**Hand-over note: visit to the national railway's forge workshops**

They are tendering for six-axis jointed-arm robots with tongs, to carry red-hot blanks from furnace to forging press. This is now done by hand. Commercial forges want the same machine, so plan for 300 a year.

**Work**
- 125 kg at the tool flange, tongs included.
- Reach of 2,410 mm from the column's axis to the wrist centre.
- Blanks measure 60 mm across where they are gripped and weigh up to 30 kg. They are held at least 600 mm beyond the flange, and must not drop if the air fails.
- Speeds: 100°/s on the three main axes; 150, 165 and 250°/s on the wrist.
- Repeatability at the flange: ±0.3 mm.
- Furnace, press and conveyor may stand anywhere round the robot, so there can be no blind sector.
- If the control fails at full speed, mechanical stops must halt the three main axes without lasting damage to the frame.

**Surroundings**
- Falling scale, water spray and radiant heat; IP64.

**Connections**
- Existing floor plates have eight M24 threads in four pairs. The pairs lie on the diagonals, 425 mm from the column's axis, with 76 mm between the two threads.
- Tool flange to ISO 9409-1-125-6-M10.
- 400 V supply from a separate cabinet, and air at 6 bar.
- A lift truck with forks 110 × 50 mm moves the robot between bays. With tongs it may weigh 1,250 kg.

**Tender terms**
- The price is fixed for the contract, and the railway's own fitters do the repairs. Motors and gearboxes must therefore be units that they can buy on the open market.
- Our works cost may be €40,000, without the cabinet.

**Our side**
- We are a machine builder. There is no money for dedicated metal tooling, and final assembly has two fitters and one crane.

The designer's answer:

**What the load does to each axis**

1. **Load case.** I take the 125 kg with its centre 250 mm beyond the flange. My mass estimates are 186 kg for the link arm, 164 kg for the forearm with its motors and 54 kg for the wrist. With the arm stretched out level, the shoulder carries 9.81 × (125 × 2.46 + 54 × 1.9 + 164 × 1.0 + 186 × 0.5) = 6.5 kN m. The elbow carries 9.81 × (125 × 1.46 + 54 × 0.9) = 2.3 kN m.

2. **Six bought servos and six bought reducers, in few kinds.** The tender asks for open-market drives and the cost aim for repetition. Axes 1 to 3 share one motor (27 N m) and axes 4 to 6 another (7.5 N m). Axes 2 and 3 share one cycloidal reducer of 181 to 1, rated 4,200 N m. At 100°/s the motor turns at 3,017 rpm. Planetary gears with 3 arc minutes of play would lose: at 2.62 m that is 2.3 mm, against the ±0.3 mm wanted.

**Holding up the shoulder**

3. **A gas-loaded cylinder helps axis 2.** Without help, 6.5 kN m asks 36 N m of a 27 N m motor, so axis 2 would need a larger motor and reducer of its own. A counterweight 0.5 m behind the shoulder, to give the cylinder's 5.1 kN m, would weigh some 1,040 kg and break the mass limit.
   - The cylinder has a bore of 63 and a rod of 36, and pulls on a lever of 245 mm.
   - Charged to 85 bar with the link arm upright, it pushes 0.54 l into a 3.5 l accumulator by the time the arm is level. At 100.5 bar it pulls 21.1 kN on an arm of 0.24 m, which gives 5.1 kN m.
   - With the arm level and fully loaded, 1.4 kN m is left for the motor. Empty and folded, the cylinder overbalances by about 2.4 kN m.
   - The worst place is the arm 40° back with the load held out level. The cylinder then pulls forward with 18.9 kN × 0.21 m = 4.0 kN m and the weights take off 0.5. That leaves 3.5 of the 4.2 that the reducer is rated for. A charge of 100 bar would leave 4.2, its whole rating.
   - If the gas is lost, the brake holds 45 × 181 = 8.1 kN m.

4. **One link arm on one side, and the elbow motor in the forearm.** A parallelogram would keep that motor low, but adds a rod and two joints. The motor's 27 kg costs only 0.27 kN m at the shoulder. The link arm is a closed iron box 160 mm thick with 10 mm walls. At its 252 mm waist the load bends it with about 5 MPa, so stiffness and pouring set the wall.

**A full circle with a hard stop**

5. **The axis 1 stop slides.** A 40 mm pin meeting a fixed 50 mm dog at a radius of 300 mm would stop the column at ±171°. This dog slides 75 mm each way, which gives ±185°.

6. **Crash energy goes into aluminium that is thrown away.** Rubber alone would pass the blow on to the castings. On axis 1 a tube behind each rubber ring should fold at about 61 kN, and takes 3.5 kJ in 57 mm. I estimate up to 3.4 kJ for a run-away. Axes 2 and 3 have cups 40 mm across, which should fold at about 74 kN and take 2.2 kJ in 30 mm.

7. **Cables rise through axis 1.** The reducer is hollow and a tube of 70 mm bore passes through it. The cables twist freely over 1.5 m, about 125° per metre at the end of travel.

**Keeping weight and motors away from the heat**

8. **The wrist motors sit behind the elbow.** At the wrist, their 36 kg would add about 0.35 kN m to the elbow and stand near the billet. Behind it they help to balance the forearm. Three nested shafts carry the drive forward; the outer two are driven by belts, the inner one directly.

9. **The inner shaft needs a bearing part-way.** A 15 mm shaft over 0.98 m whirls at about 1,900 rpm, and axis 6 needs 3,000. A needle bearing inside the middle tube shortens the span to 0.67 m, for about 4,000 rpm.

10. **Torque at the wrist.** Tongs and blank load axis 5 with 9.81 × (48 × 0.50 + 30 × 0.872) = 0.49 kN m, against 650 N m rated; the full 125 kg brings 0.56. With the wrist bent square, axis 4 sees the same. The crossed roller bearing of axis 4 carries about 1.1 kN m of tilt from the full load and the wrist; its supplier must confirm a static rating of 3 kN m or more. On axis 6, a blank held 300 mm off its centre brings 88 N m, against 380.

11. **Friction shims carry the torque out of reducers 4 and 5.** Nine M8 screws on a radius of 48 mm clamp each output. With a torque wrench's scatter, they pull at least 18 kN each. Bare faces with a friction of 0.15 would then hold 9 × 18 × 0.048 × 0.15 = 1.2 kN m, against a peak of 1.5. A diamond-coated shim 0.1 mm thick, laid in dry, should bring 0.4, and so 3.1 kN m. Dowels would need holes in the bought reducers, reamed to each casting.

12. **Tongs on a toggle.** An air cylinder of 100 bore gives 4.7 kN at 6 bar, and the toggle turns that into more than 5.5 kN at each jaw. The vees hold a 60 mm blank 662 mm beyond the flange. A pilot check valve keeps the air in if the supply fails. The pins run in graphite-plugged bronze, since grease would burn. A bent stainless shield shades the valve.

**Scale and water**

13. **The turntable overhangs the base.** Its lip laps the rim by 10 mm, and five 25 mm holes drain the cup round the reducer. Lip seals and wrist gaskets are fluoroelastomer.

**Making 300 sets without metal tooling**

- **Base, column, link arm, tilting body:** ductile iron, sand cast round cores. Weldments would need many hours of fitting, and permanent moulds are ruled out. The shapes carry draft and about 4 mm of stock on the seats.
- **Forearm, guard, fork, wrist covers, junction boxes:** aluminium A356, sand cast. In iron the same walls would weigh 2.7 times as much, and most of these pieces ride on the arm.
- **Pinions, centre gear, shafts, pins:** turned or sawn from steel; teeth are hobbed and hardened, seal tracks hardened and ground.
- **Plates and blocks:** milled, with plain pockets.
- **Lids, side plates, shield:** laser cut. Fingers and toggle links are plasma cut.
- **Bought:** motors, reducers, bearings, belts, pulleys, mitre gears, seals, accumulator, air cylinder, rotary feed-through.

**Assembly with two fitters and one crane**

1. Fit seal, stop and fork pockets to the base. Hang reducer 1 under the column, lower it on and screw it from below.
2. Add motors 1 and 2 and reducer 2, then the link arm.
3. Fit motor 3 and its reducer to the forearm, and hang it on the link arm.
4. Build the wrist on a bench with its shafts and friction shims, and push it into the forearm as one unit.
5. Add belts, motor plate, wrist motors and guard.
6. Pin on the empty counterbalance. Charge it with the arm secured.
7. Lay cables and hoses, fill the oil, set the zeros with gauge cartridges, and fit the tongs.

For service, the motors of axes 1 to 5 come off with their pinions or pulley shafts, and that of axis 6 slides off its drive shaft. The counterbalance must be let down before axis 2 is opened. Motors 2 and 3 take their brakes with them, so the weights, up to 6.5 and 2.3 kN m, must first rest on a stop. For motor 2, the link arm is driven at a crawl onto its front stop; the counterbalance is then let down, and not charged again until the motor is back. For motor 3, the link arm stands upright and the forearm is driven down onto its lower stop. A motor that no longer runs is turned there by a crank on its shaft's rear end, held fast before the brake is opened; this takes at most 3,500 / 181 = 19 N m. The brake is then opened for a moment, so that the stop carries the weight and not the gears. This puts at most 6.5 / 0.218 = 30 kN and 2.3 / 0.215 = 11 kN on cups that should fold at about 74. For motors 4 and 5 the tongs must come off first.

**Check against the brief**

The model that follows doesn't yet have two changes asked for below, the longer stroke of the crash stops and more room between tilting body and fork; both must be in before release.

- Reach: met, 410 + 1,000 + 1,001 = 2,411 mm.
- 125 kg: met by static torque on axes 2, 3 and 6, with the load's centre up to 250 mm beyond the flange. Axis 2 is tightest with the arm right back, 4.2 − 3.5 = 0.7 kN m, and every 10 °C that the gas warms takes 0.14 of that, so it is to be tested there, hot. Axes 4 and 5 have least in hand, 650 − 564 = 86 N m. The tilting body, reducer 6 and tool flange use part of it; their moment must be worked out before release. The reducers' output bearings await their suppliers' ratings.
- 30 kg blank, 60 mm across, 600 mm out: met, at 662 mm.
- Hold without air: provided for; leakage to be tested.
- Speeds: the ratios give them at 2,750 to 3,025 rpm; to be tested under load.
- No blind sector: met, ±185°.
- Repeatability and IP64: to be tested.
- Radiant heat: not shown. How hot a blank makes the wrist's rubber belts and the valve has to be worked out.
- Hard stops: not met while a motor still drives, and to be crash tested. Even with the motors switched off, the margin on axis 1 is thin, 3.5 kJ against 3.4, and axis 2 has none. There the weight that the counterbalance leaves adds 1.4 kN m / 0.218 m × 30 mm = 0.2 kJ to an estimated 2.0, and the cups take 2.2. Axis 3 brings an estimated 0.9 kJ, and its weights 2.3 kN m / 0.215 m × 30 mm = 0.3 kJ, against the same 2.2. At axis 1's peak torque its motor adds 7.8 kN m / 0.3 m × 57 mm = 1.5 kJ. Tubes and cups must fold further at the same force, over a stroke worked out from the motors' peak torque and that weight; this takes room in the base and beside the link arm.
- Floor plate: met, eight 26 mm holes for M24, in pairs 76 mm apart at 425 mm.
- Tool flange: met, six M10 on a 125 mm circle.
- 400 V and air: met, by 400 V motors and a cylinder sized at 6 bar.
- Truck forks: met; 128 × 64 mm is clear beside the screw heads.
- Mass: met. The pieces add up to 1,117 kg with tongs, against 1,250; the first one must be weighed.
- Open-market drives: to be confirmed with the suppliers. All are bought units. Reducers 4 and 5 need no holes for dowels, and fitters renew one with a new shim and without reaming. The shims hold 3.1 kN m by the sum above; their grip at 1,500 N m has to be tested.
- Works cost: not costed, so the €40,000 is open. Shared motors and reducers, sand castings and plain plates serve it, but quotes and hours must be added up before a price is fixed.
- 300 a year with two fitters: open. In 220 working days each robot gets 220 / 300 = 0.73 of a day; the hours of the seven steps must be estimated against that.
- Wrist clearance: not assured. The tilting body passes the fork by only 2.6 mm, cast face to cast face, and sand castings of grade DCTG 10 may be off by 1.6 mm each. The drum must be set back, or both faces milled.

Trade-offs I accept:
- Crush pieces are renewed after every crash.
- The friction shim of axis 4 or 5 is renewed whenever its reducer comes off.
- Axes 4 and 6 end by software only.
- The busiest wrist bearings last an estimated 13,400 hours at full speed.

design.py (build123d, millimetres) builds the pieces and their assembly, and ends with product, the parts list, where each made piece names the folder of its shop programs. Its other words: bodies: what moves as one, the first standing still; joins: how the copies of a body hold; joints: a tree, each at 0 in the pose drawn; stops: copies that meet at the end of a range; loops: pins that close a linkage; couples: gears, screws, belts and cables; followers: pushed along until they touch; cables: drawn only; order: each copy with the way it comes from, and how far; show: about six seconds of the product at work; stands: false if it is held, hung or bolted down; mounted: what a wall, door or bench holds; pushed: stays until it is moved on; yearly: how many are made in a year; spec: the ratings, loads, sizes and flows of such a product; drives: what moves each axis; tools: tool points with their payload; tolerances: datums, sizes and fits that matter, by piece. Part 1 of 6:

FILE: design.py
"""Six-axis foundry robot, 125 kg, reach 2410 mm, with a forging gripper."""

import functools
import math
from typing import NamedTuple

from build123d import *


# ---------------------------------------------------------------- axes and pose
SHOULDER_OUT, SHOULDER_UP = 410, 865
LINK_LENGTH, FOREARM_LENGTH, FOREARM_OFFSET, FLANGE_REACH = 1000, 1000, 45, 210
LEAN, DIP, ROLL, BEND, SPIN = 6, 49, 30, 53, 19  # link arm back from upright, forearm below level, axes 4 to 6
A1_RANGE, A2_FORWARD, A2_BACK, A3_FOLD, A3_OPEN, A4_RANGE, A5_RANGE, A6_RANGE = 185, 93, 40, 58, 210, 350, 120, 350

# ---------------------------------------------------------------- shop standards
PITCH = {3: 0.5, 4: 0.7, 5: 0.8, 6: 1, 8: 1.25, 10: 1.5, 12: 1.75, 16: 2, 20: 2.5}
CLEAR = {3: 3.4, 4: 4.5, 5: 5.5, 6: 6.6, 8: 9, 10: 11, 12: 13.5, 16: 17.5, 24: 26}
CAP_HEAD = {3: (5.5, 2.5), 4: (7, 3), 5: (8.5, 4), 6: (10, 5), 8: (13, 6), 10: (16, 8), 12: (18, 10), 16: (24, 14)}  # ISO 4762: head, key
SINK = {4: 8, 5: 10, 6: 11, 8: 15, 10: 18, 12: 20, 16: 26}
SMALL_KEY, PULLEY_KEY, LARGE_KEY = (5, 5, 16, 3), (5, 5, 22, 3), (8, 7, 32, 4)  # DIN 6885 A: width, height, length, depth in the shaft
MIDDLE_KEY, OUTER_KEY = (8, 5, 22, 2), (12, 6, 28, 3)  # ISO 2491 A: thin keys spare a tube's wall, and stand 3 proud to fill a hub's keyway to DIN 6885-1
HUB_KEYS = {15: SMALL_KEY, 25: MIDDLE_KEY, 28: MIDDLE_KEY, 40: OUTER_KEY}  # by bore
CIRCLIP = {15: (14.3, 1, 1.3), 25: (23.9, 1.2, 1.3), 28: (26.6, 1.5, 1.6), 40: (37.5, 1.75, 2)}  # DIN 471: groove diameter, ring, groove width
BORE_CIRCLIP = {35: (37, 1.5, 1.6), 47: (49.5, 1.75, 1.85), 62: (65, 2, 2.15), 68: (71, 2.5, 2.65)}  # DIN 472: the same
CIRCLIP_LUGS = {15: (3.6, 2.2, 1.7, 3.3), 25: (4.4, 3, 2, 4.2), 28: (4.7, 3.2, 2, 4.2), 40: (6, 4.4, 2.5, 5.6)}  # lug, back, plier hole, gap
BORE_CIRCLIP_LUGS = {35: (5.4, 3.4, 2.5, 6.8), 47: (6.4, 4.4, 2.5, 7.3), 62: (7.3, 5.5, 2.5, 8.1), 68: (7.8, 6.1, 3, 10)}
BEARINGS = {6005: (25, 47, 12), "60_28": (28, 52, 12), 6007: (35, 62, 14), 6008: (40, 68, 15), 6202: (15, 35, 11), 6302: (15, 42, 13), 6813: (65, 85, 10), 6816: (80, 100, 10)}  # ISO 15: bore, outside, width
SLIP, PILOT_PLAY, LEAD, DRAFT, STOCK, REAMER_SHORT = 0.04, 0.1, 0.5, 1.5, 4, 0.6
TIGHT, PRESS, RING_TIGHT, LIP_SQUEEZE = 0.08, 0.06, 0.02, 0.7  # on the cable tube, on plain turned seats, in a bearing's housing, and of a seal
BOND = 0.03  # play of a keyed shaft that slides into a bought unit with retaining compound
SEAL_RAMP, SHAFT_RAMP = [(deep, deep / math.tan(math.radians(30))) for deep in (2, 1.4)]  # lead-ins for hydraulic seals, and on the drive shafts: depth, length
THIN_PRESS, NOSE_ANGLE = 0.04, 20  # on thin-walled seats; of the lead-in to a lip seal's track, DIN 3760
PIN_PLAY, ROD_PLAY, SET_SCREW = 0.1, 0.2, 8
MOTOR_RING, CARRIER_RING, BARREL_RING, ROD_RING, BOTTLE_RING, CARTRIDGE_RING = (180, 2), (160, 3.53), (65, 3.53), (36, 2), (24, 3), (62, 2)  # O-rings: bore, cord
GAUGE_REACH, GAUGE_PIN, GAUGE_NOTCH = 25, 8, 5  # mastering: from a gauge cartridge's seat to the next link, whose notch its pin finds

# ---------------------------------------------------------------- motors and reducers


class Motor(NamedTuple):
    flange: float
    spigot: float
    circle: float
    screw: int
    body: float
    length: float
    stator: float
    rotor: float
    stack: float
    shaft: float
    socket: float
    socket_depth: float
    nose: float
    key: tuple


MAIN_MOTOR = Motor(flange=190, spigot=180, circle=215, screw=12, body=172, length=280, stator=150, rotor=94, stack=120, shaft=45, socket=24, socket_depth=42, nose=16, key=LARGE_KEY)
WRIST_MOTOR = Motor(flange=130, spigot=110, circle=145, screw=8, body=118, length=270, stator=102, rotor=64, stack=110, shaft=30, socket=15, socket_depth=26, nose=8, key=SMALL_KEY)
MOTOR_FLANGE, MOTOR_CAP, MOTOR_SPIGOT, PLUG_LONG, PLUG_THREADS = 16, 32, 4, 56, (23, 17)


class Reducer(NamedTuple):
    """A cycloidal unit. Its case seats on z = 0, and its output looks along +z."""
    flange: float
    flange_high: float
    pilot: float
    back: float
    front: float
    case_circle: float
    case_screws: int
    case_screw: int
    output: float
    face: float
    out_circle: float
    out_screw: int
    ratio: float
    pins: int = 0
    pin_circle: float = 0
    sun: int = 0
    spur: int = 0
    module: float = 0
    hollow: float = 0
    spur_at: float = 0


BASE_REDUCER = Reducer(440, 30, 380, 26, 55, 410, 24, 12, 320, 70, 270, 16, 36, pins=50, pin_circle=332, sun=60, spur=42, module=2, hollow=100, spur_at=-46)
ARM_REDUCER = Reducer(325, 30, 284, 40, 52, 304, 16, 12, 245, 60, 200, 16, 181, pins=40, pin_circle=244, sun=18, spur=81, module=1.5, hollow=40, spur_at=-56)  # the long unit of its flange size, with discs 24 wide
WRIST_REDUCER = Reducer(170, 12, 144, 14, 32, 157, 12, 6, 116, 40, 96, 8, 110, hollow=40)
FLANGE_REDUCER = Reducer(156, 12, 126, 34, 26, 142, 12, 6, 100, 34, 62, 8, 72, hollow=15)
SHIM = 0.1  # diamond-coated friction shims carry the torque of axes 4 and 5 out of their reducers
ROLLER, ROLLER_LONG, ROLLERS, ROLLER_CIRCLE, ROLLERS_AT = 8, 7.6, 46, 124, 20  # the wrist reducers' output bearing; that of axis 4 alone takes the wrist's tilting moment
RING_PIN, THROW, CRANK_JOURNAL, CRANK_CAM, SPUR_WIDE = 10, 2, 30, 48, 13
CENTRE_TEETH, A1_PINION_TEETH, A1_MODULE = 105, 21, 2.5
MITRE_TEETH, MITRE_MODULE, MITRE_FRONT, MITRE_BACK = 24, 2.5, 22, 50
PULLEY_TEETH, BELT_PITCH, BELT_WIDE, PULLEY_WIDE = 40, 5, 20, 23  # AT5, tensioned to 270 N a strand: the long belt then rings at 124 Hz and the short ones at 194
IDLER, IDLER_THROW, BELT_TOOTH = 40, 8, 1.8
PULLEY_RADIUS = PULLEY_TEETH * BELT_PITCH / 2 / math.pi

# ---------------------------------------------------------------- base
FOOT_RING, FOOT_HIGH, FOOT_REACH, FOOT_WIDE, ANCHOR_OUT, ANCHOR_APART, ANCHOR_SEAT = 360, 32, 480, 150, 425, 76, 30
BASE_WALL, BASE_CONE, BASE_SKIRT, BASE_TOP, BASE_DECK, BASE_SEAT = 13, 325, 252, 372, 278, 310
NOZZLE_OUT, NOZZLE_WIDE, NOZZLE_TOP = 350, 450, 350
BOX_WIDE, BOX_HIGH, BOX_DEEP, BOX_WALL, BOX_APART, BOX_UP, BOX_WAY = 150, 200, 90, 6, 164, 165, 64
LID_SHEET, GASKET, GASKET_FITTED, EARTH_AT = 4.76, 1.5, 1.25, (-52, -22)
DRAIN_UP, DRAIN_IN, DRAIN_OUT = 292, 71, 244
DOG_OUT, DOG_WIDE, DOG_LONG, DOG_TOP, DOG_TRAVEL, DOG_ROD, DOG_ROD_UP = 300, 64, 50, 376, 75, 40, 318
STOP_LUG, STOP_LUG_IN, STOP_LUG_OUT, STOP_BOSS_HIGH, DOG_BUFFER = 40, 50, 26, 66, 8
CRUSH_TUBE, CRUSH_WALL, CRUSH_LONG = 47, 3, 80  # folds at about 61 kN and stops a run-away axis 1 with its load at full reach, if its motor is off; it is renewed after a crash
DOG_SLOT = DOG_LONG + 2 * (DOG_TRAVEL + DOG_BUFFER + CRUSH_LONG)
DOG_ROD_LONG, ROD_CAP, ROD_CAP_THICK, ROD_END_PLAY = 430, 54, 10, 0.5  # the caps take the 25 kN with which the cocked dog drags its rod
CUP_DRAIN, CUP_DRAIN_FALL, CUP_DRAIN_MOUTH, CUP_DRAIN_ANGLES = 25, 10, (262, 303), range(70, 291, 55)  # out of the cup round the reducer
POCKET_WIDE, POCKET_HIGH, POCKET_WALL, POCKET_LONG = 160, 80, 8, 460  # for a lift truck's forks, with the link arm right back and the forearm folded
POCKET_OUT, POCKET_UP, POCKET_PAD, POCKET_PAD_THICK, POCKET_SCREWS = 335, 90, 220, 37, [(x, 0) for x in (-90, -30, 30, 90)]

# ---------------------------------------------------------------- column
DRUM, DRUM_NEAR, DRUM_FAR, DRUM_WALL, DRUM_WEB, RIBS, RIB = 520, 160, 120, 12, 44, 8, 16
A2_PAD, REDUCER_SEAT = 90, 125  # motor seat to the left of the middle plane, reducer seats to its right
TABLE, TABLE_SEAT, GEAR_CASE, GEAR_CASE_TOP, A1_PAD = 560, 380, 418, 486, 504
A1_MOTOR_ANGLE = -55
DRIP_LIP, DRIP_LIP_WALL, DRIP_LIP_LAP = BASE_SKIRT + 6, 8, 10  # hangs over the base's rim
REAR_ARM = [(-190, 394, 16), (250, 394, 16), (395, 630, 120), (502, 682, 56), (494, 800, 56), (165, 768, 200), (35, 815, 150), (-72, 935, 30), (-190, 965, 16)]
REAR_ARM_NEAR, REAR_ARM_WALL, HARNESS_WINDOW_AT = 58, 20, (20, 680)
REAR_ARM_BAY = [(-135, 525, 20), (150, 525, 30), (150, 690, 40), (10, 760, 120), (-90, 880, 20), (-135, 890, 20)]  # the rest is solid, for the counterbalance's pull
A2_STOP_CIRCLE, A2_BLOCK_ASIDE, STOP_BLOCK, STOP_SPARE, STOP_SIDE, STOP_DRAFT = 218, -13, 50, 2, 156, 1.2
# The buffers of axes 2 and 3 are cups that fold at about 74 kN: their 30 of stroke take 2.2 kJ, a run-away axis 2 with its load and rotor brings 2.0 with its motor off, and the weight that the counterbalance leaves 0.2 more; they are renewed after a crash
BUFFER, BUFFER_WALL, BUFFER_FLOOR, BUFFER_CUP, BUFFER_HIGH = 40, 3.5, 4, 48, 53
STOP_RIDGE, STOP_SHELF, STOP_BLOCK_LONG, GAUGE_ANGLE, GEAR_CEILING = 42, 120, 64, 124, 472
CABLE_TUBE, CABLE_TUBE_BORE, CABLE_TUBE_SEAT = 80, 70, 86
LEAD_CLAMP_AT, COLUMN_EARTH_AT, LINK_EARTH_AT, CLAMP_SCREWS = (-80, 700), (-50, 600), (-70, 240), [(-46, 0), (46, 0)]

# ---------------------------------------------------------------- link arm
LINK_INNER, LINK_THICK, LINK_WALL, LINK_FLOOR, LINK_EDGE = 185, 160, 10, 35, 18
LINK_HUB, LINK_HEAD, LINK_WAIST, LINK_WAIST_AT = 380, 320, 252, 830
LINK_MOUTH, LINK_COVER, LINK_COVER_CIRCLE, COVER_SHEET = 236, 274, 256, 3.04
LEVER, LEVER_ANGLE, LEVER_EYE, LEVER_THICK = 245, -14, 84, 40
A3_STOP_CIRCLE, A3_GAUGE_ANGLE, GAUGE_SIDE, CLAMPS_AT = 215, 300, 143, (330, 700)
STOP_BLOCK_END, STOP_ROOT, STOP_PAD, STOP_PAD_HIGH, LINK_THREAD_AT = 132, 5, (180, 140), 3, (125, 407)
CLAMP_PAD, CLAMP_PAD_RELIEF = (120, 40, 12), 2  # the core follows each pad, to keep the wall even
LINK_THREAD_BOSS, LINK_HOIST_BOSS = 37, 47  # inside, behind the two M16 threads
STOP_WALL = 28  # under the stop blocks, as far as the hubs' floors
LINK_MIDDLE = LINK_INNER + LINK_THICK / 2

# ---------------------------------------------------------------- forearm and guard
FOREARM_ROWS = [(-530, 110.5, 114, 106), (-390, 114, 133, 72), (-250, 116, 159, 54), (-100, 118, 192, 46), (20, 118, 222, 44), (135, 118, 244, 44)]  # x, half width, half height, corner
FOREARM_NOSE, FOREARM_WALL, FOREARM_BACK = -525, 12, 185
BELT_CASE_FRONT, BELT_CASE_WIDE, BELT_CASE_HIGH, BELT_FLOOR = 112, 260, 540, 120
MOTOR_PLATE, MOTOR_PLATE_HIGH, MOTOR_APART, GUARD_SCREWS = 22, 620, 162.5, (140, 580)
A3_PAD, A3_RECESS, A3_WALL = 70, 216, 23
HAND_HOLE, HAND_HOLE_AT, HAND_CAP, HAND_BOSS, HAND_OUT = 76, -392, 90, 124, 116
BELT_HOLE, BELT_HOLES = 30, [(158, 148), (158, -148)]  # to pluck the belts of axes 4 and 5 for their tension
ENTRY_AT, HARNESS_EXIT, A3_PLUG_AT = (-350, -15), 56, (-70, 68, -193)  # the harness enters where the link arm never comes
TOP_LUGS, UNDER_LUG = [(-340, 162), (10, 240)], (10, -240)  # x and height of the seats for the hose clamps and the distributor
RAIL_FEET, RAIL_ROD, RAIL_SIDE = [(-455, 132), (-75, 212)], 12, -22
GUARD_BELLY, GUARD_CROWN, GUARD_END = 144, 564, (334, 124, 484)  # half width and crown behind the elbow; the same at the height of its ends
GUARD_WALL, GUARD_EDGE, GUARD_WINDOW, GUARD_SKIRT, GUARD_FOOT = 7, 22, 500, 360, 20

# ---------------------------------------------------------------- wrist, from its centre toward the elbow
WRIST_DRUM, WRIST_PILOT, WRIST_CIRCLE, SLEEVE_LONG, ROLL_HOUSING_LONG = 220, 180, 196, 105, 33
FORK_BACK, FORK_COLLAR, CHEEK_FACE, LEFT_CHEEK, RIGHT_CHEEK = 333, 134, 88, 66, 46
CHEEK_TAIL, LEFT_NOSE, RIGHT_NOSE, COVER_HIGH, COVER_WALL, COVER_RIM, COVER_SLOPE = 59, 66, 99, 46, 5, 12.5, 13
NECK = [(117, -25), (138, -62), (300, -62), (312, -45), (312, 45), (300, 62), (138, 62), (117, 25)]
A5_STATION, A6_STATION, GEAR_ROOM, LID_SEAT = 255, 162.5, 72, 58
A5_SEAT, TILT_BARREL, TILT_LEFT, TILT_RIGHT, A6_SEAT = 80, 128, 63, 43, 150
DRUM_BACK = 104  # the tilting body's drum swings clear of the right cheek's nose, both as cast
CARTRIDGE, CARTRIDGE_FLANGE, CARTRIDGE_CIRCLE, CARTRIDGE_END, PULLEY_AT = 65, 68, 77, 97, 99
CARTRIDGE_SKIRT, CARTRIDGE_RING_AT, MIDDLE_BEARING, INNER_BEARING = 44, 77.5, 308, A6_STATION + MITRE_BACK
CARTRIDGE_SEAL, CARTRIDGE_SEAL_AT, CARTRIDGE_SINK, IDLER_SINK, GEAR_ROOM_BACK = (15, 35, 7), 66, 3, 6, 301
OUTER_SHAFT, OUTER_BORE, MIDDLE_SHAFT, MIDDLE_BORE, JOURNAL, JOURNAL_BORE, INNER_SHAFT = 40, 30, 28, 20, 25, 17, 15
OUTER_BEARING, OUTER_BOSS, TUBE_FLOAT, PLATE_SINK = 106, 128, 1.5, 11  # the middle shaft's rear bearing floats in the motor plate, as the forearm grows with heat
A4_BELT, A5_BELT = 133, 160  # front faces of the pulleys, behind the elbow
TOOL_RIM, TOOL_CIRCLE, TOOL_RECESS, TOOL_PIN = 160, 125, 80, 10  # ISO 9409-1-125-6-M10
TOOL_RECESS_DEEP, TOOL_HOLE, TOOL_CAP_AT = 8, 30, -13
A4_GAUGE_AT, A5_GAUGE_AT, A6_GAUGE_AT, TILT_PAD, TILT_PAD_SCREWS = 326, -82, -194, 83, (-143, -127)

# ---------------------------------------------------------------- counterbalance, from its rear pivot toward the lever
BALANCE_PIVOT, BALANCE_PIN, BALANCE_BUSH = (440, 735), 40, 44
SWIVEL, SWIVEL_BALL, SWIVEL_INNER, SWIVEL_OUTER, FOOT_EYE = 62, 53, 28, 22, 96  # spherical plain bearing ISO 12240-1, series E, bore 40, and its eye
BARREL, BARREL_BORE, BALANCE_ROD, BLOCK, TIE_SQUARE = 80, 63, 36, 104, 78
FOOT_BLOCK, HEAD_BLOCK, BARREL_SEAT = (45, 85), (420, 490), 8
PISTON_LONG, PISTON_SOCKET, CLEVIS_LONG, CLEVIS_WIDE, CLEVIS_HIGH, CLEVIS_THROAT, ROD_LONG, TIE_LONG = 42, 12, 94, 72, 68, 66, 418, 440
CLEVIS_SEAT, CLEVIS_SOCKET, GUIDE, GUIDE_LONG, ROD_SEAL, WIPER = 76, 7, 48, 17, (36, 46, 7), (36, 45, 7)
BOTTLE, BOTTLE_LONG, BOTTLE_UP, HOOP_UP, HOOP_ROD = 150, 290, 128, 225, 18

# ---------------------------------------------------------------- gripper, from its rotary feed-through outward
FEED_RIM, FEED_HIGH, FEED_HUB, FEED_CIRCLE = 200, 45, 25, 160
GRIP_HIGH, GRIP_WIDE, GRIP_PLATE, GRIP_SIDE, BULKHEAD_AT = 170, 150, 20, 12.7, 215
FINGER_THICK, FINGER_PIVOT, FINGER_TAIL, CROSSHEAD_PIN, GRIP_REACH = 19.05, (45, 495), (83, 395), (19, 370), 655
AIR_BORE, AIR_STROKE, AIR_OUT, AIR_CAP, AIR_BODY, AIR_SCREWS, AIR_COLLAR, AIR_ROD, AIR_SHOULDER = 100, 50, 40, 112, 188, 89, 55, 25, 51  # ISO 15552
LINK_PIN, PIVOT_PIN, SIDE_PLAY, AIR_THREAD, AIR_NUT = 15, 25, 0.4, 40, 10
# The tongs turn on hardened pins in bushes of graphite-plugged bronze, which stand proud of links and fingers and take their side thrust too
LINK_BUSH, PIVOT_BUSH, BUSH_LONG, TOGGLE_WIDE, CROSSHEAD_WIDE, CROSSHEAD_NOSE = 21, 33, 20, 35, 74, 18


# ================================================================ places, outlines and features
X, Y, Z = Vector(1, 0, 0), Vector(0, 1, 0), Vector(0, 0, 1)
CENTRE = [(0, 0)]


def frame(origin, z=Z, x=X):
    return Plane(origin, x_dir=x, z_dir=z).location


def top(z):
    return Pos(0, 0, z)


def under(z):
    return frame((0, 0, z), -Z)


def turn(angle):
    return Rot(0, 0, angle)


def polar(radius, angle, about=(0, 0)):
    return about[0] + radius * math.cos(math.radians(angle)), about[1] + radius * math.sin(math.radians(angle))


def circle_of(d, count, start=0):
    return [polar(d / 2, start + 360 * k / count) for k in range(count)]


def corners_of(wide, high, radius=None, at=(0, 0)):
    return [(at[0] + i * wide / 2, at[1] + j * high / 2, *([radius] if radius else [])) for i, j in ((1, 1), (-1, 1), (-1, -1), (1, -1))]


def spots(place, points, z=0):
    return [place * Pos(x, y, z) for x, y in points]


def outline(corners):
    """A sketch through corners (x, y), or (x, y, radius) where they are rounded."""
    with BuildSketch() as sketch:
        Polygon(*[c[:2] for c in corners], align=None)
        for corner in corners:
            if len(corner) == 3:
                fillet(sketch.vertices().sort_by_distance((*corner[:2], 0))[0], corner[2])
    return sketch.sketch


def disc(d, at=(0, 0)):
    with BuildSketch() as sketch:
        with Locations(at):
            Circle(d / 2)
    return sketch.sketch


def lobe(r1, r2, length):
    """Two circles, at the origin and at x = length, joined by their tangents."""
    angle = math.degrees(math.acos((r1 - r2) / length))
    a, b, c, d = polar(r1, angle), polar(r1, -angle), polar(r2, -angle, (length, 0)), polar(r2, angle, (length, 0))
    with BuildSketch() as sketch:
        with BuildLine():
            ThreePointArc(a, (-r1, 0), b)
            Line(b, c)
            ThreePointArc(c, (length + r2, 0), d)
            Line(d, a)
        make_face()
    return sketch.sketch


def prism(sketch, place, z0, z1):
    with BuildPart() as part:
        extrude(place * top(z0) * sketch, z1 - z0, dir=place.z_axis.direction)
    return part.part


def drafted(sketch, place, up, down=0, edge=0, slope=DRAFT):
    """The sketch lies on the parting, and is drawn up and down from there with draft; edge rounds the ends."""
    with BuildPart() as part:
        for high, way in ((up, 1), (down, -1)):
            if high:
                with BuildPart(mode=Mode.PRIVATE) as half:
                    extrude(sketch, high, dir=Z)
                    draft(half.faces().filter_by(Axis.Z, reverse=True), Plane.XY, slope)
                    if edge:
                        fillet(half.faces().sort_by(Axis.Z)[-1].edges(), edge)
                add(half.part if way > 0 else half.part.mirror(Plane.XY))
    return place * part.part


def slab(place, z0, z1, pull):
    """What lies between two faces across a place's z, with draft to both sides of the parting."""
    return drafted(outline(corners_of(z1 - z0, 800, at=((z0 + z1) / 2, 0))), frame(place.position, pull, place.z_axis.direction), 300, 300, slope=1.2)


def spun(profile, place=Location()):
    """A body of revolution about z, through corners (radius, z) or (radius, z, fillet)."""
    with BuildPart() as part:
        revolve(Plane.XZ * outline(profile), Axis.Z)
    return place * part.part


def stepped(start, steps, way, lead_in, nose=()):
    """Corners (radius, z) of diameters [(d, up to z), ...] with a lead-in (depth, length) on each edge that stands out; way is 1 outside and -1 in a bore."""
    points, z0 = [], start
    for k, (d, z1) in enumerate(steps):
        for j, z, inward in ((k - 1, z0, 1), (k + 1, z1, -1)):
            rise = way * (d - steps[j][0]) / 2 if 0 <= j < len(steps) else math.inf
            deep, long = nose[1:] if nose and nose[0] == z else lead_in
            points += [(d / 2 - way * deep, z), (d / 2, z + inward * long)][::inward] if d and long and rise > deep else [(d / 2, z)]
        z0 = z1
    return points


def seal_nose(z, deep):
    """The cone that opens a seal's lip, on the edge at z."""
    return z, deep, deep / math.tan(math.radians(NOSE_ANGLE))


class Turned(NamedTuple):
    """A turned blank about z: steps (d, up to z) outside and inside, and grooves (d, from z, width) outside and in the bore; a ramp (depth, length) is a lead-in for a seal on every edge, a nose on one."""
    start: float
    outside: list
    inside: list = ()
    grooves: list = ()
    lead: float = LEAD
    bore_grooves: list = ()
    ramp: tuple = ()
    bore_ramp: tuple = ()
    nose: tuple = ()

    def contours(self):
        outer, inner = (ramp or (self.lead, self.lead) for ramp in (self.ramp, self.bore_ramp))
        return stepped(self.start, self.outside, 1, outer, self.nose), stepped(self.start, self.inside or [(0, self.outside[-1][1])], -1, inner)

    def solid(self):
        outer, inner = self.contours()
        with BuildPart() as part:
            add(spun(outer + inner[::-1]))
            for d, z, wide in self.grooves:
                add(spun([(d / 2, z), (d, z), (d, z + wide), (d / 2, z + wide)]), mode=Mode.SUBTRACT)
            for d, z, wide in self.bore_grooves:
                add(prism(disc(d), top(z), 0, wide), mode=Mode.SUBTRACT)
        return part.part


# Machined features. Each stands on a place whose z points out of the metal.
class Facing(NamedTuple):
    on: Location
    size: object  # a diameter, or corners
    cored: float = 0
    above: float = 2 * STOCK

    def cutters(self):
        return [prism(outline(self.size) if isinstance(self.size, list) else disc(self.size), self.on, 0, self.above)]


class Pocket(NamedTuple):
    on: Location
    corners: list
    depth: float
    cored: float = 0

    def cutters(self):
        return [prism(outline(self.corners), self.on, -self.depth, 0)]


class Profile(NamedTuple):
    """All that lies outside the outline is cut away."""
    on: Location
    size: object
    depth: float

    def cutters(self):
        return [prism(disc(2000) - (outline(self.size) if isinstance(self.size, list) else disc(self.size)), self.on, -self.depth, 0)]


class Keyway(NamedTuple):
    on: Location
    key: tuple

    def cutters(self):
        wide, _, long, deep = self.key
        with BuildSketch() as slot:
            SlotOverall(long, wide)
        return [prism(slot.sketch, self.on, -deep, 1)]


class Bore(NamedTuple):
    on: Location
    d: float
    depth: float
    cored: float = 0
    lead: float = LEAD
    fit: bool = True

    def cutters(self):
        r = self.d / 2
        mouth = [(r, -self.lead), (r + self.lead, 0)] if self.lead else [(r, 0)]
        return [spun([(0, -self.depth), (r, -self.depth), *mouth, (0, 0)], self.on)]


class Groove(NamedTuple):
    """For the circlip that holds a bearing in a bore of d; it lies above its place."""
    on: Location
    d: float

    def cutters(self):
        groove, _, wide = BORE_CIRCLIP[self.d]
        return [prism(disc(groove), self.on, 0, wide)]


def under_size(d):
    """The stock drill before a reamer."""
    return round(d - 0.25, 1) if d < 13 else math.ceil((d - 0.55) * 2) / 2


class Drilled(NamedTuple):
    on: Location
    at: list
    d: float
    depth: float
    kind: str = "drill"  # or "flat" for a counterbore, or "ream"

    def cutters(self):
        r = self.d / 2
        if self.kind == "ream":
            drill, deep = under_size(self.d), self.depth + REAMER_SHORT
            hole = spun([(0, -deep - 0.18 * drill), (drill / 2, -deep), (drill / 2, -self.depth), (r, -self.depth), (r, -LEAD), (r + LEAD, 0), (0, 0)])
        else:
            hole = spun([(0, -self.depth - 0.18 * self.d * (self.kind == "drill")), (r, -self.depth), (r, 0), (0, 0)])
        return [place * hole for place in spots(self.on, self.at)]


class Tapped(NamedTuple):
    on: Location
    at: list
    m: float
    depth: float
    fine: float = 0

    def sizes(self):
        """Pitch, core hole and its depth."""
        pitch = self.fine or PITCH[self.m]
        return pitch, round(self.m - pitch + 0.01, 1), self.depth + 3 * pitch

    def cutters(self):
        _, core, deep = self.sizes()
        hole = spun([(0, -deep - 0.18 * core), (core / 2, -deep), (core / 2, -self.depth), (self.m / 2, -self.depth), (self.m / 2, 0), (0, 0)])
        return [place * hole for place in spots(self.on, self.at)]


def machine(features):
    """Cuts the features out of the part that is being built."""
    if features:
        add([cutter for feature in features for cutter in feature.cutters()], mode=Mode.SUBTRACT)


def sunk(on, at, m, sink, depth):
    """Counterbored clearance holes for cap screws."""
    return [Drilled(on, at, SINK[m], sink, "flat"), Drilled(on * top(-sink), at, CLEAR[m], depth - sink)]


def ring_depth(ring):
    """An O-ring is squeezed by a quarter."""
    return round(0.76 * ring[1], 1)


def sealed_bore(on, ring, d, depth, cored=0, **more):
    """A bore whose mouth is recessed for an O-ring."""
    bore, cord = ring
    recess, deep = max(round(bore + 2 * cord + 0.1, 1), d + 2.7 * cord), ring_depth(ring)
    return [Bore(on, recess, deep, cored, lead=0, fit=False), Bore(on * top(-deep), d, depth - deep, cored, **more)]


def oil_port(on, depth, spot=0):
    """For a screw plug DIN 908 M16x1.5, on a spot face if the metal stands so high."""
    return [Drilled(on * top(spot), CENTRE, 24, spot, "flat")] * bool(spot) + [Tapped(on, CENTRE, 16, 16, 1.5)] + [Drilled(on, CENTRE, 11, depth)] * bool(depth)


def earth_point(seat):
    """A bare face and a thread for an earth lug."""
    return [Drilled(seat * top(1), CENTRE, 40, 1, "flat"), Tapped(seat, CENTRE, 6, 13)]


def hoist_thread(seat, m=16):
    """For a swivel hoist ring, to lift a link."""
    return Tapped(seat, CENTRE, m, 2 * m)


def buffer_seat(x, z, way, lean):
    """Square on a face that looks one way along x, and leans along y by its draft."""
    return frame((x, STOP_SIDE, z), way * X + lean * math.tan(math.radians(STOP_DRAFT)) * Y, Z)


def gauge_hole(seat, spot=0, through=GAUGE_REACH - 2):
    """A gauge cartridge's thread, and the way through for its pin."""
    return [Drilled(seat * top(spot), CENTRE, 22, spot, "flat")] * bool(spot) + [Drilled(seat, CENTRE, GAUGE_PIN + 0.5, through)] * bool(through) + [Tapped(seat, CENTRE, 10, 11)]


def gauge_notch(seat):
    """Under the pin of a gauge cartridge, whose seat stands so when the axis is mastered."""
    return Drilled(seat * top(-GAUGE_REACH), CENTRE, GAUGE_NOTCH, 4)


def gauge_over_block(axis, circle):
    """The seat of a gauge cartridge that looks in at the end of a stop block of the link arm, which lies along the x of axis."""
    return axis * behind(circle + STOP_BLOCK_LONG / 2 - 0.8 + GAUGE_REACH, 0, -GAUGE_SIDE)


def gauge_finger(seat, root):
    """Cast on at y = root, it holds that seat over the path of the stop block."""
    taper = (GAUGE_SIDE - root) * math.tan(math.radians(1.2))
    return drafted(outline(corners_of(16 + 2 * taper, 32 + 2 * taper, 5, (-8, 0))), seat * ahead(GAUGE_SIDE - root), GAUGE_SIDE + 15 - root, slope=1.2)


def rod_slot(on, d, depth):
    """For the second leg of a bent rod, whose span scatters along x."""
    return Keyway(on, (d + ROD_PLAY, 0, d + 3.6, depth))


def set_screw_hole(on, d, wall=0):
    """Toward a rod of d whose axis passes through the place; a thick wall is drilled clear first."""
    mouth = d / 2 + SET_SCREW + 1
    return [Drilled(on * top(wall), CENTRE, CLEAR[5], wall - mouth)] * bool(wall) + [Tapped(on * top(mouth), CENTRE, 5, SET_SCREW + 3)]


def keyway(d, z, key=SMALL_KEY):
    """A keyway toward +x in a shaft along z."""
    return Keyway(frame((d / 2, 0, z), X, Z), key)


def keyed_bore(d, key=None):
    """With its keyway to DIN 6885-1."""
    wide, high, _, deep = key or HUB_KEYS[d]
    with BuildSketch() as sketch:
        Circle(d / 2)
        Rectangle(d / 2 + high - deep + 0.3, wide, align=(Align.MIN, Align.CENTER))
    return sketch.sketch


def clip_groove(d, z, way=1):
    """The groove for a circlip that holds a face at z."""
    groove, _, wide = CIRCLIP[d]
    return groove, z if way > 0 else z - wide, wide


def gear(teeth, module, backlash=0.12):
    """Involute teeth of 20 degrees, with a tooth on +x."""
    pitch = teeth * module / 2
    base, tip, root = pitch * math.cos(math.radians(20)), pitch + module, pitch - 1.25 * module
    involute = lambda r: math.degrees(math.tan(a := math.acos(min(base / r, 1))) - a)
    half = lambda r: 90 / teeth - math.degrees(backlash / 2 / pitch) + involute(pitch) - involute(r)
    foot = max(base, root)
    radii = (foot, (foot + tip) / 2, tip)
    with BuildLine() as tooth:
        for side in (-1, 1):
            ThreePointArc(*[polar(r, side * half(r)) for r in radii])
            if foot > root:
                Line(polar(root, side * half(foot)), polar(foot, side * half(foot)))
        ThreePointArc(*[polar(tip, side * half(tip)) for side in (-1, 0, 1)])
        Line(polar(root, half(foot)), polar(root, 360 / teeth - half(foot)))
    with BuildSketch() as sketch:
        make_face([turn(360 * k / teeth) * edge for k in range(teeth) for edge in tooth.edges()])
    return sketch.sketch


def case_holes(unit):
    return circle_of(unit.case_circle, unit.case_screws, 180 / unit.case_screws)


def output_holes(unit):
    """Three groups of three through a wrist reducer's carrier posts; the others have them evenly spaced."""
    if unit is WRIST_REDUCER:
        return [polar(unit.out_circle / 2, a + b) for a in (60, 180, 300) for b in (-20, 0, 20)]
    return circle_of(unit.out_circle, 18 if unit.pins else 10)


def motor_holes(motor):
    return circle_of(motor.circle, 4, 45)


# The links' frames: y along the pitching axes; from the elbow on, the arm points to -x.
SHOULDER = Pos(-SHOULDER_OUT, 0, SHOULDER_UP)
LINK = SHOULDER * Rot(0, LEAN, 0)
FOREARM = LINK * Pos(0, 0, LINK_LENGTH) * Rot(0, -LEAN - DIP, 0) * Pos(0, 0, FOREARM_OFFSET)
FORK = FOREARM * Pos(-FOREARM_LENGTH, 0, 0) * Rot(-ROLL, 0, 0)
TILT = FORK * Rot(0, BEND, 0)
TOOL = TILT * frame((-FLANGE_REACH, 0, 0), -X, Z) * turn(-SPIN)


def left(y, x=0, z=0):
    """A face that looks to -y; its x and y run along x and z."""
    return frame((x, y, z), -Y)


def right(y, x=0, z=0):
    """A face that looks to +y; its y runs down."""
    return frame((x, y, z), Y)


def ahead(x, y=0, z=0):
    return frame((x, y, z), -X, Z)


def behind(x, y=0, z=0):
    return frame((x, y, z), X, Z)


# ================================================================ base
ANCHORS = [(turn(a) * Pos(ANCHOR_OUT, side * ANCHOR_APART / 2)).position for a in range(45, 360, 90) for side in (-1, 1)]
BOX_SEATS = [frame((NOZZLE_OUT, side * BOX_APART / 2, BOX_UP), X, Y) for side in (1, -1)]
BOX_SCREWS, BOX_WAY_AT, LID_SCREWS = corners_of(84, 150), (0, -48), corners_of(BOX_WIDE - 22, BOX_HIGH - 22)
A1_GAUGE, A1_DRAIN, BASE_SEAL = Pos(*polar(BASE_SKIRT - 8, -115), BASE_TOP + GAUGE_REACH), left(-DRAIN_OUT, 0, DRAIN_UP), BASE_SEAT - 15
DOG_FLOOR, DOG_ROD_SCREW = DOG_ROD_UP - DOG_WIDE / 2 - 2, Pos(DOG_OUT, (DOG_SLOT + NOZZLE_WIDE) / 4 - 4, DOG_ROD_UP)
POCKET_SEATS = [left(-POCKET_OUT, 0, POCKET_UP), right(POCKET_OUT, 0, POCKET_UP)]
BASE_CUTS = [
    *[Facing(under(0) * turn(a), corners_of(190, FOOT_WIDE + 4, at=(FOOT_REACH - 92, 0))) for a in range(45, 360, 90)],
    Drilled(under(BASE_DECK - STOCK), output_holes(BASE_REDUCER), 28, STOCK + 2, "flat"),
    Bore(top(BASE_SEAT + 6), BASE_REDUCER.output, 6, cored=80, lead=1),
    *sealed_bore(top(BASE_SEAT), CARRIER_RING, 100, BASE_SEAT - BASE_SEAL, cored=80, lead=1),
    Bore(top(BASE_SEAL), 90, 21, cored=80, lead=0, fit=False),
    Drilled(top(BASE_SEAT), [(0, -DRAIN_IN)], 15, BASE_SEAT - DRAIN_UP + 8, "flat"),
    Drilled(top(BASE_SEAT), output_holes(BASE_REDUCER), CLEAR[16], 34),
    Drilled(top(FOOT_HIGH + 1), [(p.X, p.Y) for p in ANCHORS], 48, FOOT_HIGH + 1 - ANCHOR_SEAT, "flat"),
    Drilled(top(ANCHOR_SEAT), [(p.X, p.Y) for p in ANCHORS], CLEAR[24], FOOT_HIGH - 1.5, "flat"),
    Drilled(under(0), circle_of(2 * FOOT_RING + 20, 2, 45), 20, 20, "ream"),
    Pocket(top(NOZZLE_TOP + 1), corners_of(DOG_WIDE + 1, DOG_SLOT, 8, (DOG_OUT, 0)), NOZZLE_TOP + 1 - DOG_FLOOR, cored=DOG_WIDE - 12),
    *set_screw_hole(DOG_ROD_SCREW, DOG_ROD, NOZZLE_TOP - DOG_ROD_UP),
    gauge_notch(A1_GAUGE),
    *[cut for seat in POCKET_SEATS for cut in (Facing(seat, corners_of(POCKET_PAD + 4, POCKET_HIGH + 8)), Tapped(seat, POCKET_SCREWS, 16, 25))],
    *[cut for side, y in ((left, -NOZZLE_WIDE / 2), (right, NOZZLE_WIDE / 2)) for cut in (
        Bore(side(y, DOG_OUT, DOG_ROD_UP), ROD_CAP + 2, (NOZZLE_WIDE - DOG_ROD_LONG) / 2 + ROD_END_PLAY, lead=0, fit=False),
        Drilled(side(y, DOG_OUT, DOG_ROD_UP), CENTRE, DOG_ROD + 0.5, (NOZZLE_WIDE - DOG_SLOT) / 2 + 1, "flat"),
        Drilled(side(y, DOG_OUT + 21, DOG_FLOOR + 3), CENTRE, 16, (NOZZLE_WIDE - DOG_SLOT) / 2 + 12))],  # scale and water run out here
    Facing(frame((NOZZLE_OUT, 0, NOZZLE_TOP - NOZZLE_WIDE / 2), X, Y), corners_of(NOZZLE_WIDE + 2, NOZZLE_WIDE + 6), above=16),
    *[Tapped(seat, [*BOX_SCREWS, EARTH_AT], 6, 12) for seat in BOX_SEATS],
    *[Bore(seat * Pos(*BOX_WAY_AT), BOX_WAY, 24, lead=1, fit=False) for seat in BOX_SEATS],
    *oil_port(A1_DRAIN, 0, spot=18),
]
BASE_JIG = [Drilled(A1_DRAIN, CENTRE, 14.5, DRAIN_OUT - DRAIN_IN),
            *[Drilled(turn(angle) * Pos(CUP_DRAIN_MOUTH[0], 0, CUP_DRAIN_MOUTH[1]) * Rot(0, 90 + CUP_DRAIN_FALL, 0), CENTRE, CUP_DRAIN, 48) for angle in CUP_DRAIN_ANGLES]]


@functools.cache
def base_casting():
    """The body as it leaves the sand, and its core. It parts on the upper face of its foot pads' stock."""
    parting = top(STOCK)
    with BuildSketch() as foot:
        Circle(FOOT_RING)
        for angle in (45, 135):
            RectangleRounded(2 * FOOT_REACH, FOOT_WIDE, 35, rotation=angle)
        fillet([v for v in foot.vertices() if abs(math.hypot(v.X, v.Y) - FOOT_RING) < 1 and abs(v.Y) > 1], 40)
    with BuildPart() as body:
        add(drafted(foot.sketch, parting, FOOT_HIGH - STOCK, edge=6, slope=3))
        for angle in range(45, 360, 90):
            add(drafted(outline(corners_of(135, FOOT_WIDE - 10, 30, (FOOT_REACH - 73, 0))), parting * turn(angle), 0, 2 * STOCK, slope=10))
        add(spun([(0, STOCK), (BASE_CONE + 16, STOCK), (BASE_CONE + 16, FOOT_HIGH - 2), (BASE_CONE, FOOT_HIGH + 8, 20), (BASE_SKIRT + 4, BASE_DECK, 150), (BASE_SKIRT, BASE_TOP, 4), (0, BASE_TOP)]))
        add(drafted(outline(corners_of(240, NOZZLE_WIDE, 24, (NOZZLE_OUT - 108, 0))), parting, NOZZLE_TOP - STOCK, edge=6))
        add(drafted(outline(corners_of(POCKET_PAD, 2 * (POCKET_OUT + 7), 5)), parting, POCKET_UP + POCKET_HIGH / 2 - STOCK))
        cup = BASE_SKIRT - BASE_WALL
        add(spun([(0, BASE_SEAT + 6), (172, BASE_SEAT + 6), (186, BASE_DECK + 20, 8), (cup - 3, BASE_DECK + 20, 10), (cup, BASE_TOP + 1), (0, BASE_TOP + 1)]), mode=Mode.SUBTRACT)
        add(drafted(outline(corners_of(DOG_WIDE + 1 - 2 * STOCK, DOG_SLOT - 2 * STOCK, 12, (DOG_OUT, 0))), top(NOZZLE_TOP + 1), 0, NOZZLE_TOP + 4 - DOG_FLOOR, edge=3), mode=Mode.SUBTRACT)
        add(drafted(outline(corners_of(40, 76, 6, (0, 42 - DRAIN_OUT))), top(DRAIN_UP), 20, slope=5))  # over the drain
    with BuildPart() as core:
        inner = BASE_CONE - BASE_WALL
        add(spun([(0, -60), (inner, -60), (inner + 4, STOCK), (inner, FOOT_HIGH + 8, 30), (cup + 4, BASE_DECK, 25), (43, BASE_DECK), (40, BASE_TOP), (0, BASE_TOP)]))
        add(drafted(outline(corners_of(200, NOZZLE_WIDE - 2 * BASE_WALL, 24, (NOZZLE_OUT - 115, 0))), parting, DOG_FLOOR - BASE_WALL - STOCK - 3, 50, edge=12))
        add(drafted(outline(corners_of(POCKET_PAD - 2 * BASE_WALL, 2 * (POCKET_OUT - POCKET_PAD_THICK), 12)), parting, POCKET_UP + POCKET_HIGH / 2 - BASE_WALL - STOCK, 50, edge=10))
    return body.part, [core.part]


def casting(raw, cuts):
    """A cast body, less its cores, machined."""
    body, cores = raw
    with BuildPart() as part:
        add(body)
        for core in cores:
            add(core, mode=Mode.SUBTRACT)
        machine(cuts)
    return part.part


def make_base():
    return casting(base_casting(), BASE_CUTS + BASE_JIG)


# The screws' heads pass the outer wall
POCKET_HOLES = [Drilled(top(POCKET_WIDE), POCKET_SCREWS, SINK[16], POCKET_WALL + 1), Drilled(under(0), POCKET_SCREWS, CLEAR[16], POCKET_WALL + 1)]


def make_fork_pocket():
    with BuildPart() as part:
        with BuildSketch(Plane.YZ), Locations((0, POCKET_WIDE / 2)):
            RectangleRounded(POCKET_HIGH, POCKET_WIDE, 2 * POCKET_WALL)
            RectangleRounded(POCKET_HIGH - 2 * POCKET_WALL, POCKET_WIDE - 2 * POCKET_WALL, POCKET_WALL, mode=Mode.SUBTRACT)
        extrude(amount=POCKET_LONG / 2, both=True)
        machine(POCKET_HOLES)
    return part.part


BOARD_SIZE, BOARD_THICK, BOARD_AT, BOARD_UP, BOARD_INLET = (110, 96), 1.6, (0, 34), 26, (0, 40)
BOARD_SCREWS, BOARD_PLUGS = corners_of(BOARD_SIZE[0] - 10, BOARD_SIZE[1] - 10), [(x, y) for y in (-19, -40) for x in (28, -28, 0)]
BOX_CUTS = [
    Facing(under(0), corners_of(BOX_WIDE + 6, BOX_HIGH + 6)),
    Drilled(under(0), [(x, -y) for x, y in (*BOX_SCREWS, EARTH_AT)], CLEAR[6], BOX_WALL + 1),
    Tapped(under(0), [(x, -y - BOARD_AT[1]) for x, y in BOARD_SCREWS], 3, BOX_WALL + 1),
    Bore(under(0) * Pos(0, -BOX_WAY_AT[1]), BOX_WAY, BOX_WALL + 1, lead=1, fit=False),
    Facing(top(BOX_DEEP), corners_of(BOX_WIDE + 6, BOX_HIGH + 6)),
    Tapped(top(BOX_DEEP), LID_SCREWS, 5, 14),
]


@functools.cache
def box_casting():
    parting = top(BOX_DEEP + 3)
    with BuildSketch() as room:
        Rectangle(BOX_WIDE - 2 * BOX_WALL, BOX_HIGH - 2 * BOX_WALL)
        with Locations(*corners_of(BOX_WIDE - 12, BOX_HIGH - 12)):
            RectangleRounded(22, 22, 5, mode=Mode.SUBTRACT)
        fillet([v for v in room.vertices() if abs(v.X) > BOX_WIDE / 2 - BOX_WALL - 0.1 or abs(v.Y) > BOX_HIGH / 2 - BOX_WALL - 0.1], 4)
    body = drafted(outline(corners_of(BOX_WIDE, BOX_HIGH, 12)), parting, 0, BOX_DEEP + 6)
    return body, [drafted(room.sketch, parting, 30, BOX_DEEP + 3 - BOX_WALL, slope=1.2)]


def make_junction_box():
    return casting(box_casting(), BOX_CUTS)


# ================================================================ column
A1_CENTRES = (CENTRE_TEETH + A1_PINION_TEETH) * A1_MODULE / 2
A1_SEAT, A1_MOTOR = under(TABLE_SEAT), Pos(*polar(A1_CENTRES, A1_MOTOR_ANGLE), A1_PAD)
A2_SEAT, A2_MOTOR = SHOULDER * right(REDUCER_SEAT), SHOULDER * left(-A2_PAD) * turn(-7)
DRUM_PLUG_AT, DRUM_PLUG, DRUM_PLUG_SEAT = polar(186, 68), 46, 60
DRUM_BOSS_AT, DRUM_BOSS, CROWN_RIB_ANGLE = polar(150, 16), 56, 72
A1_FILLER, A2_FILLER, A2_DRAIN = Pos(-55, -165, GEAR_CEILING + 12), A2_MOTOR * Pos(*polar(116, 12)), A2_MOTOR * Pos(*polar(120, 285))
PIVOT_FACE, STOP_PIN_SEAT = LINK_MIDDLE - LEVER_THICK / 2 - 5, A1_SEAT * Pos(-DOG_OUT, 0)
HARNESS_WINDOW = right(REAR_ARM_NEAR + REAR_ARM_WALL, *HARNESS_WINDOW_AT)
# Each buffer's seat looks along the path of the link arm's block, which meets it just past the end of the range.
A2_BUFFERS = [SHOULDER * Rot(0, lean, 0) * buffer_seat(A2_BLOCK_ASIDE + way * (STOP_BLOCK / 2 + BUFFER_HIGH), A2_STOP_CIRCLE, -way, 1) for lean, way in ((A2_BACK + STOP_SPARE, 1), (-A2_FORWARD - STOP_SPARE, -1))]
GAUGE_LUG, A2_GAUGE = polar(256, GAUGE_ANGLE, (-SHOULDER_OUT, SHOULDER_UP)), gauge_over_block(SHOULDER * left(0) * turn(GAUGE_ANGLE), A2_STOP_CIRCLE)
COLUMN_EARTH = right(REAR_ARM_NEAR + REAR_ARM_WALL - 1, *COLUMN_EARTH_AT) * turn(90)

LEAD_CLAMP = left(REAR_ARM_NEAR, *LEAD_CLAMP_AT)
COLUMN_CUTS = [
    Facing(A1_SEAT, BASE_REDUCER.flange + 30, cored=360, above=14),
    Bore(A1_SEAT, BASE_REDUCER.pilot, 30, cored=370, lead=1),
    Tapped(A1_SEAT, case_holes(BASE_REDUCER), 12, 23),
    Bore(STOP_PIN_SEAT, STOP_LUG, STOP_LUG_IN, lead=1.5),
    Bore(under(GEAR_CEILING), CABLE_TUBE_SEAT + 12, 2, cored=72, lead=0, fit=False),
    Bore(under(GEAR_CEILING + 2), CABLE_TUBE_SEAT, 42, cored=72, lead=1),
    Facing(A2_SEAT, ARM_REDUCER.flange + 20, cored=270),
    Bore(A2_SEAT, ARM_REDUCER.pilot, ARM_REDUCER.back + 3, cored=274, lead=1),
    Tapped(A2_SEAT, case_holes(ARM_REDUCER), 12, 23),
    Facing(right(PIVOT_FACE, *BALANCE_PIVOT), corners_of(96, 96)),
    Bore(right(PIVOT_FACE, *BALANCE_PIVOT), BALANCE_PIN, 72, lead=1),
    Bore(HARNESS_WINDOW, BOX_WAY, REAR_ARM_WALL + 2, lead=1, fit=False),
    Pocket(A2_MOTOR * top(STOCK + 1), corners_of(232, 198, 20, (17, 0)), STOCK + 1, cored=160),
    *sealed_bore(A2_MOTOR, MOTOR_RING, MAIN_MOTOR.spigot, 8, cored=168),
    Tapped(A2_MOTOR, motor_holes(MAIN_MOTOR), 12, 22),
    *oil_port(A2_FILLER, 56), *oil_port(A2_DRAIN, 56, spot=STOCK + 1), *oil_port(A1_FILLER, 0, spot=5),
    Drilled(SHOULDER * left(-DRUM_PLUG_SEAT), [DRUM_PLUG_AT], DRUM_PLUG, 30, "flat"),
    Facing(A1_MOTOR, corners_of(204, 204), cored=160, above=14),
    *sealed_bore(A1_MOTOR, MOTOR_RING, MAIN_MOTOR.spigot, 6),
    Bore(A1_MOTOR * top(-6), 66, A1_PAD - 6 - GEAR_CEILING + STOCK, lead=0, fit=False),
    Tapped(A1_MOTOR, motor_holes(MAIN_MOTOR), 12, 22),
    *gauge_hole(A1_GAUGE, 19, through=0), *earth_point(COLUMN_EARTH),
]
COLUMN_HOISTS = [left(50, *GAUGE_LUG) * turn(GAUGE_ANGLE) * behind(42), Pos(270, 89, 779) * Rot(0, -5.5, 0)]  # in the gauge's lug and the rear arm's top
COLUMN_JIG = [*[Tapped(seat, CENTRE, 8, 15) for seat in A2_BUFFERS], *gauge_hole(A2_GAUGE), Tapped(LEAD_CLAMP, CLAMP_SCREWS, 6, 14), *map(hoist_thread, COLUMN_HOISTS)]
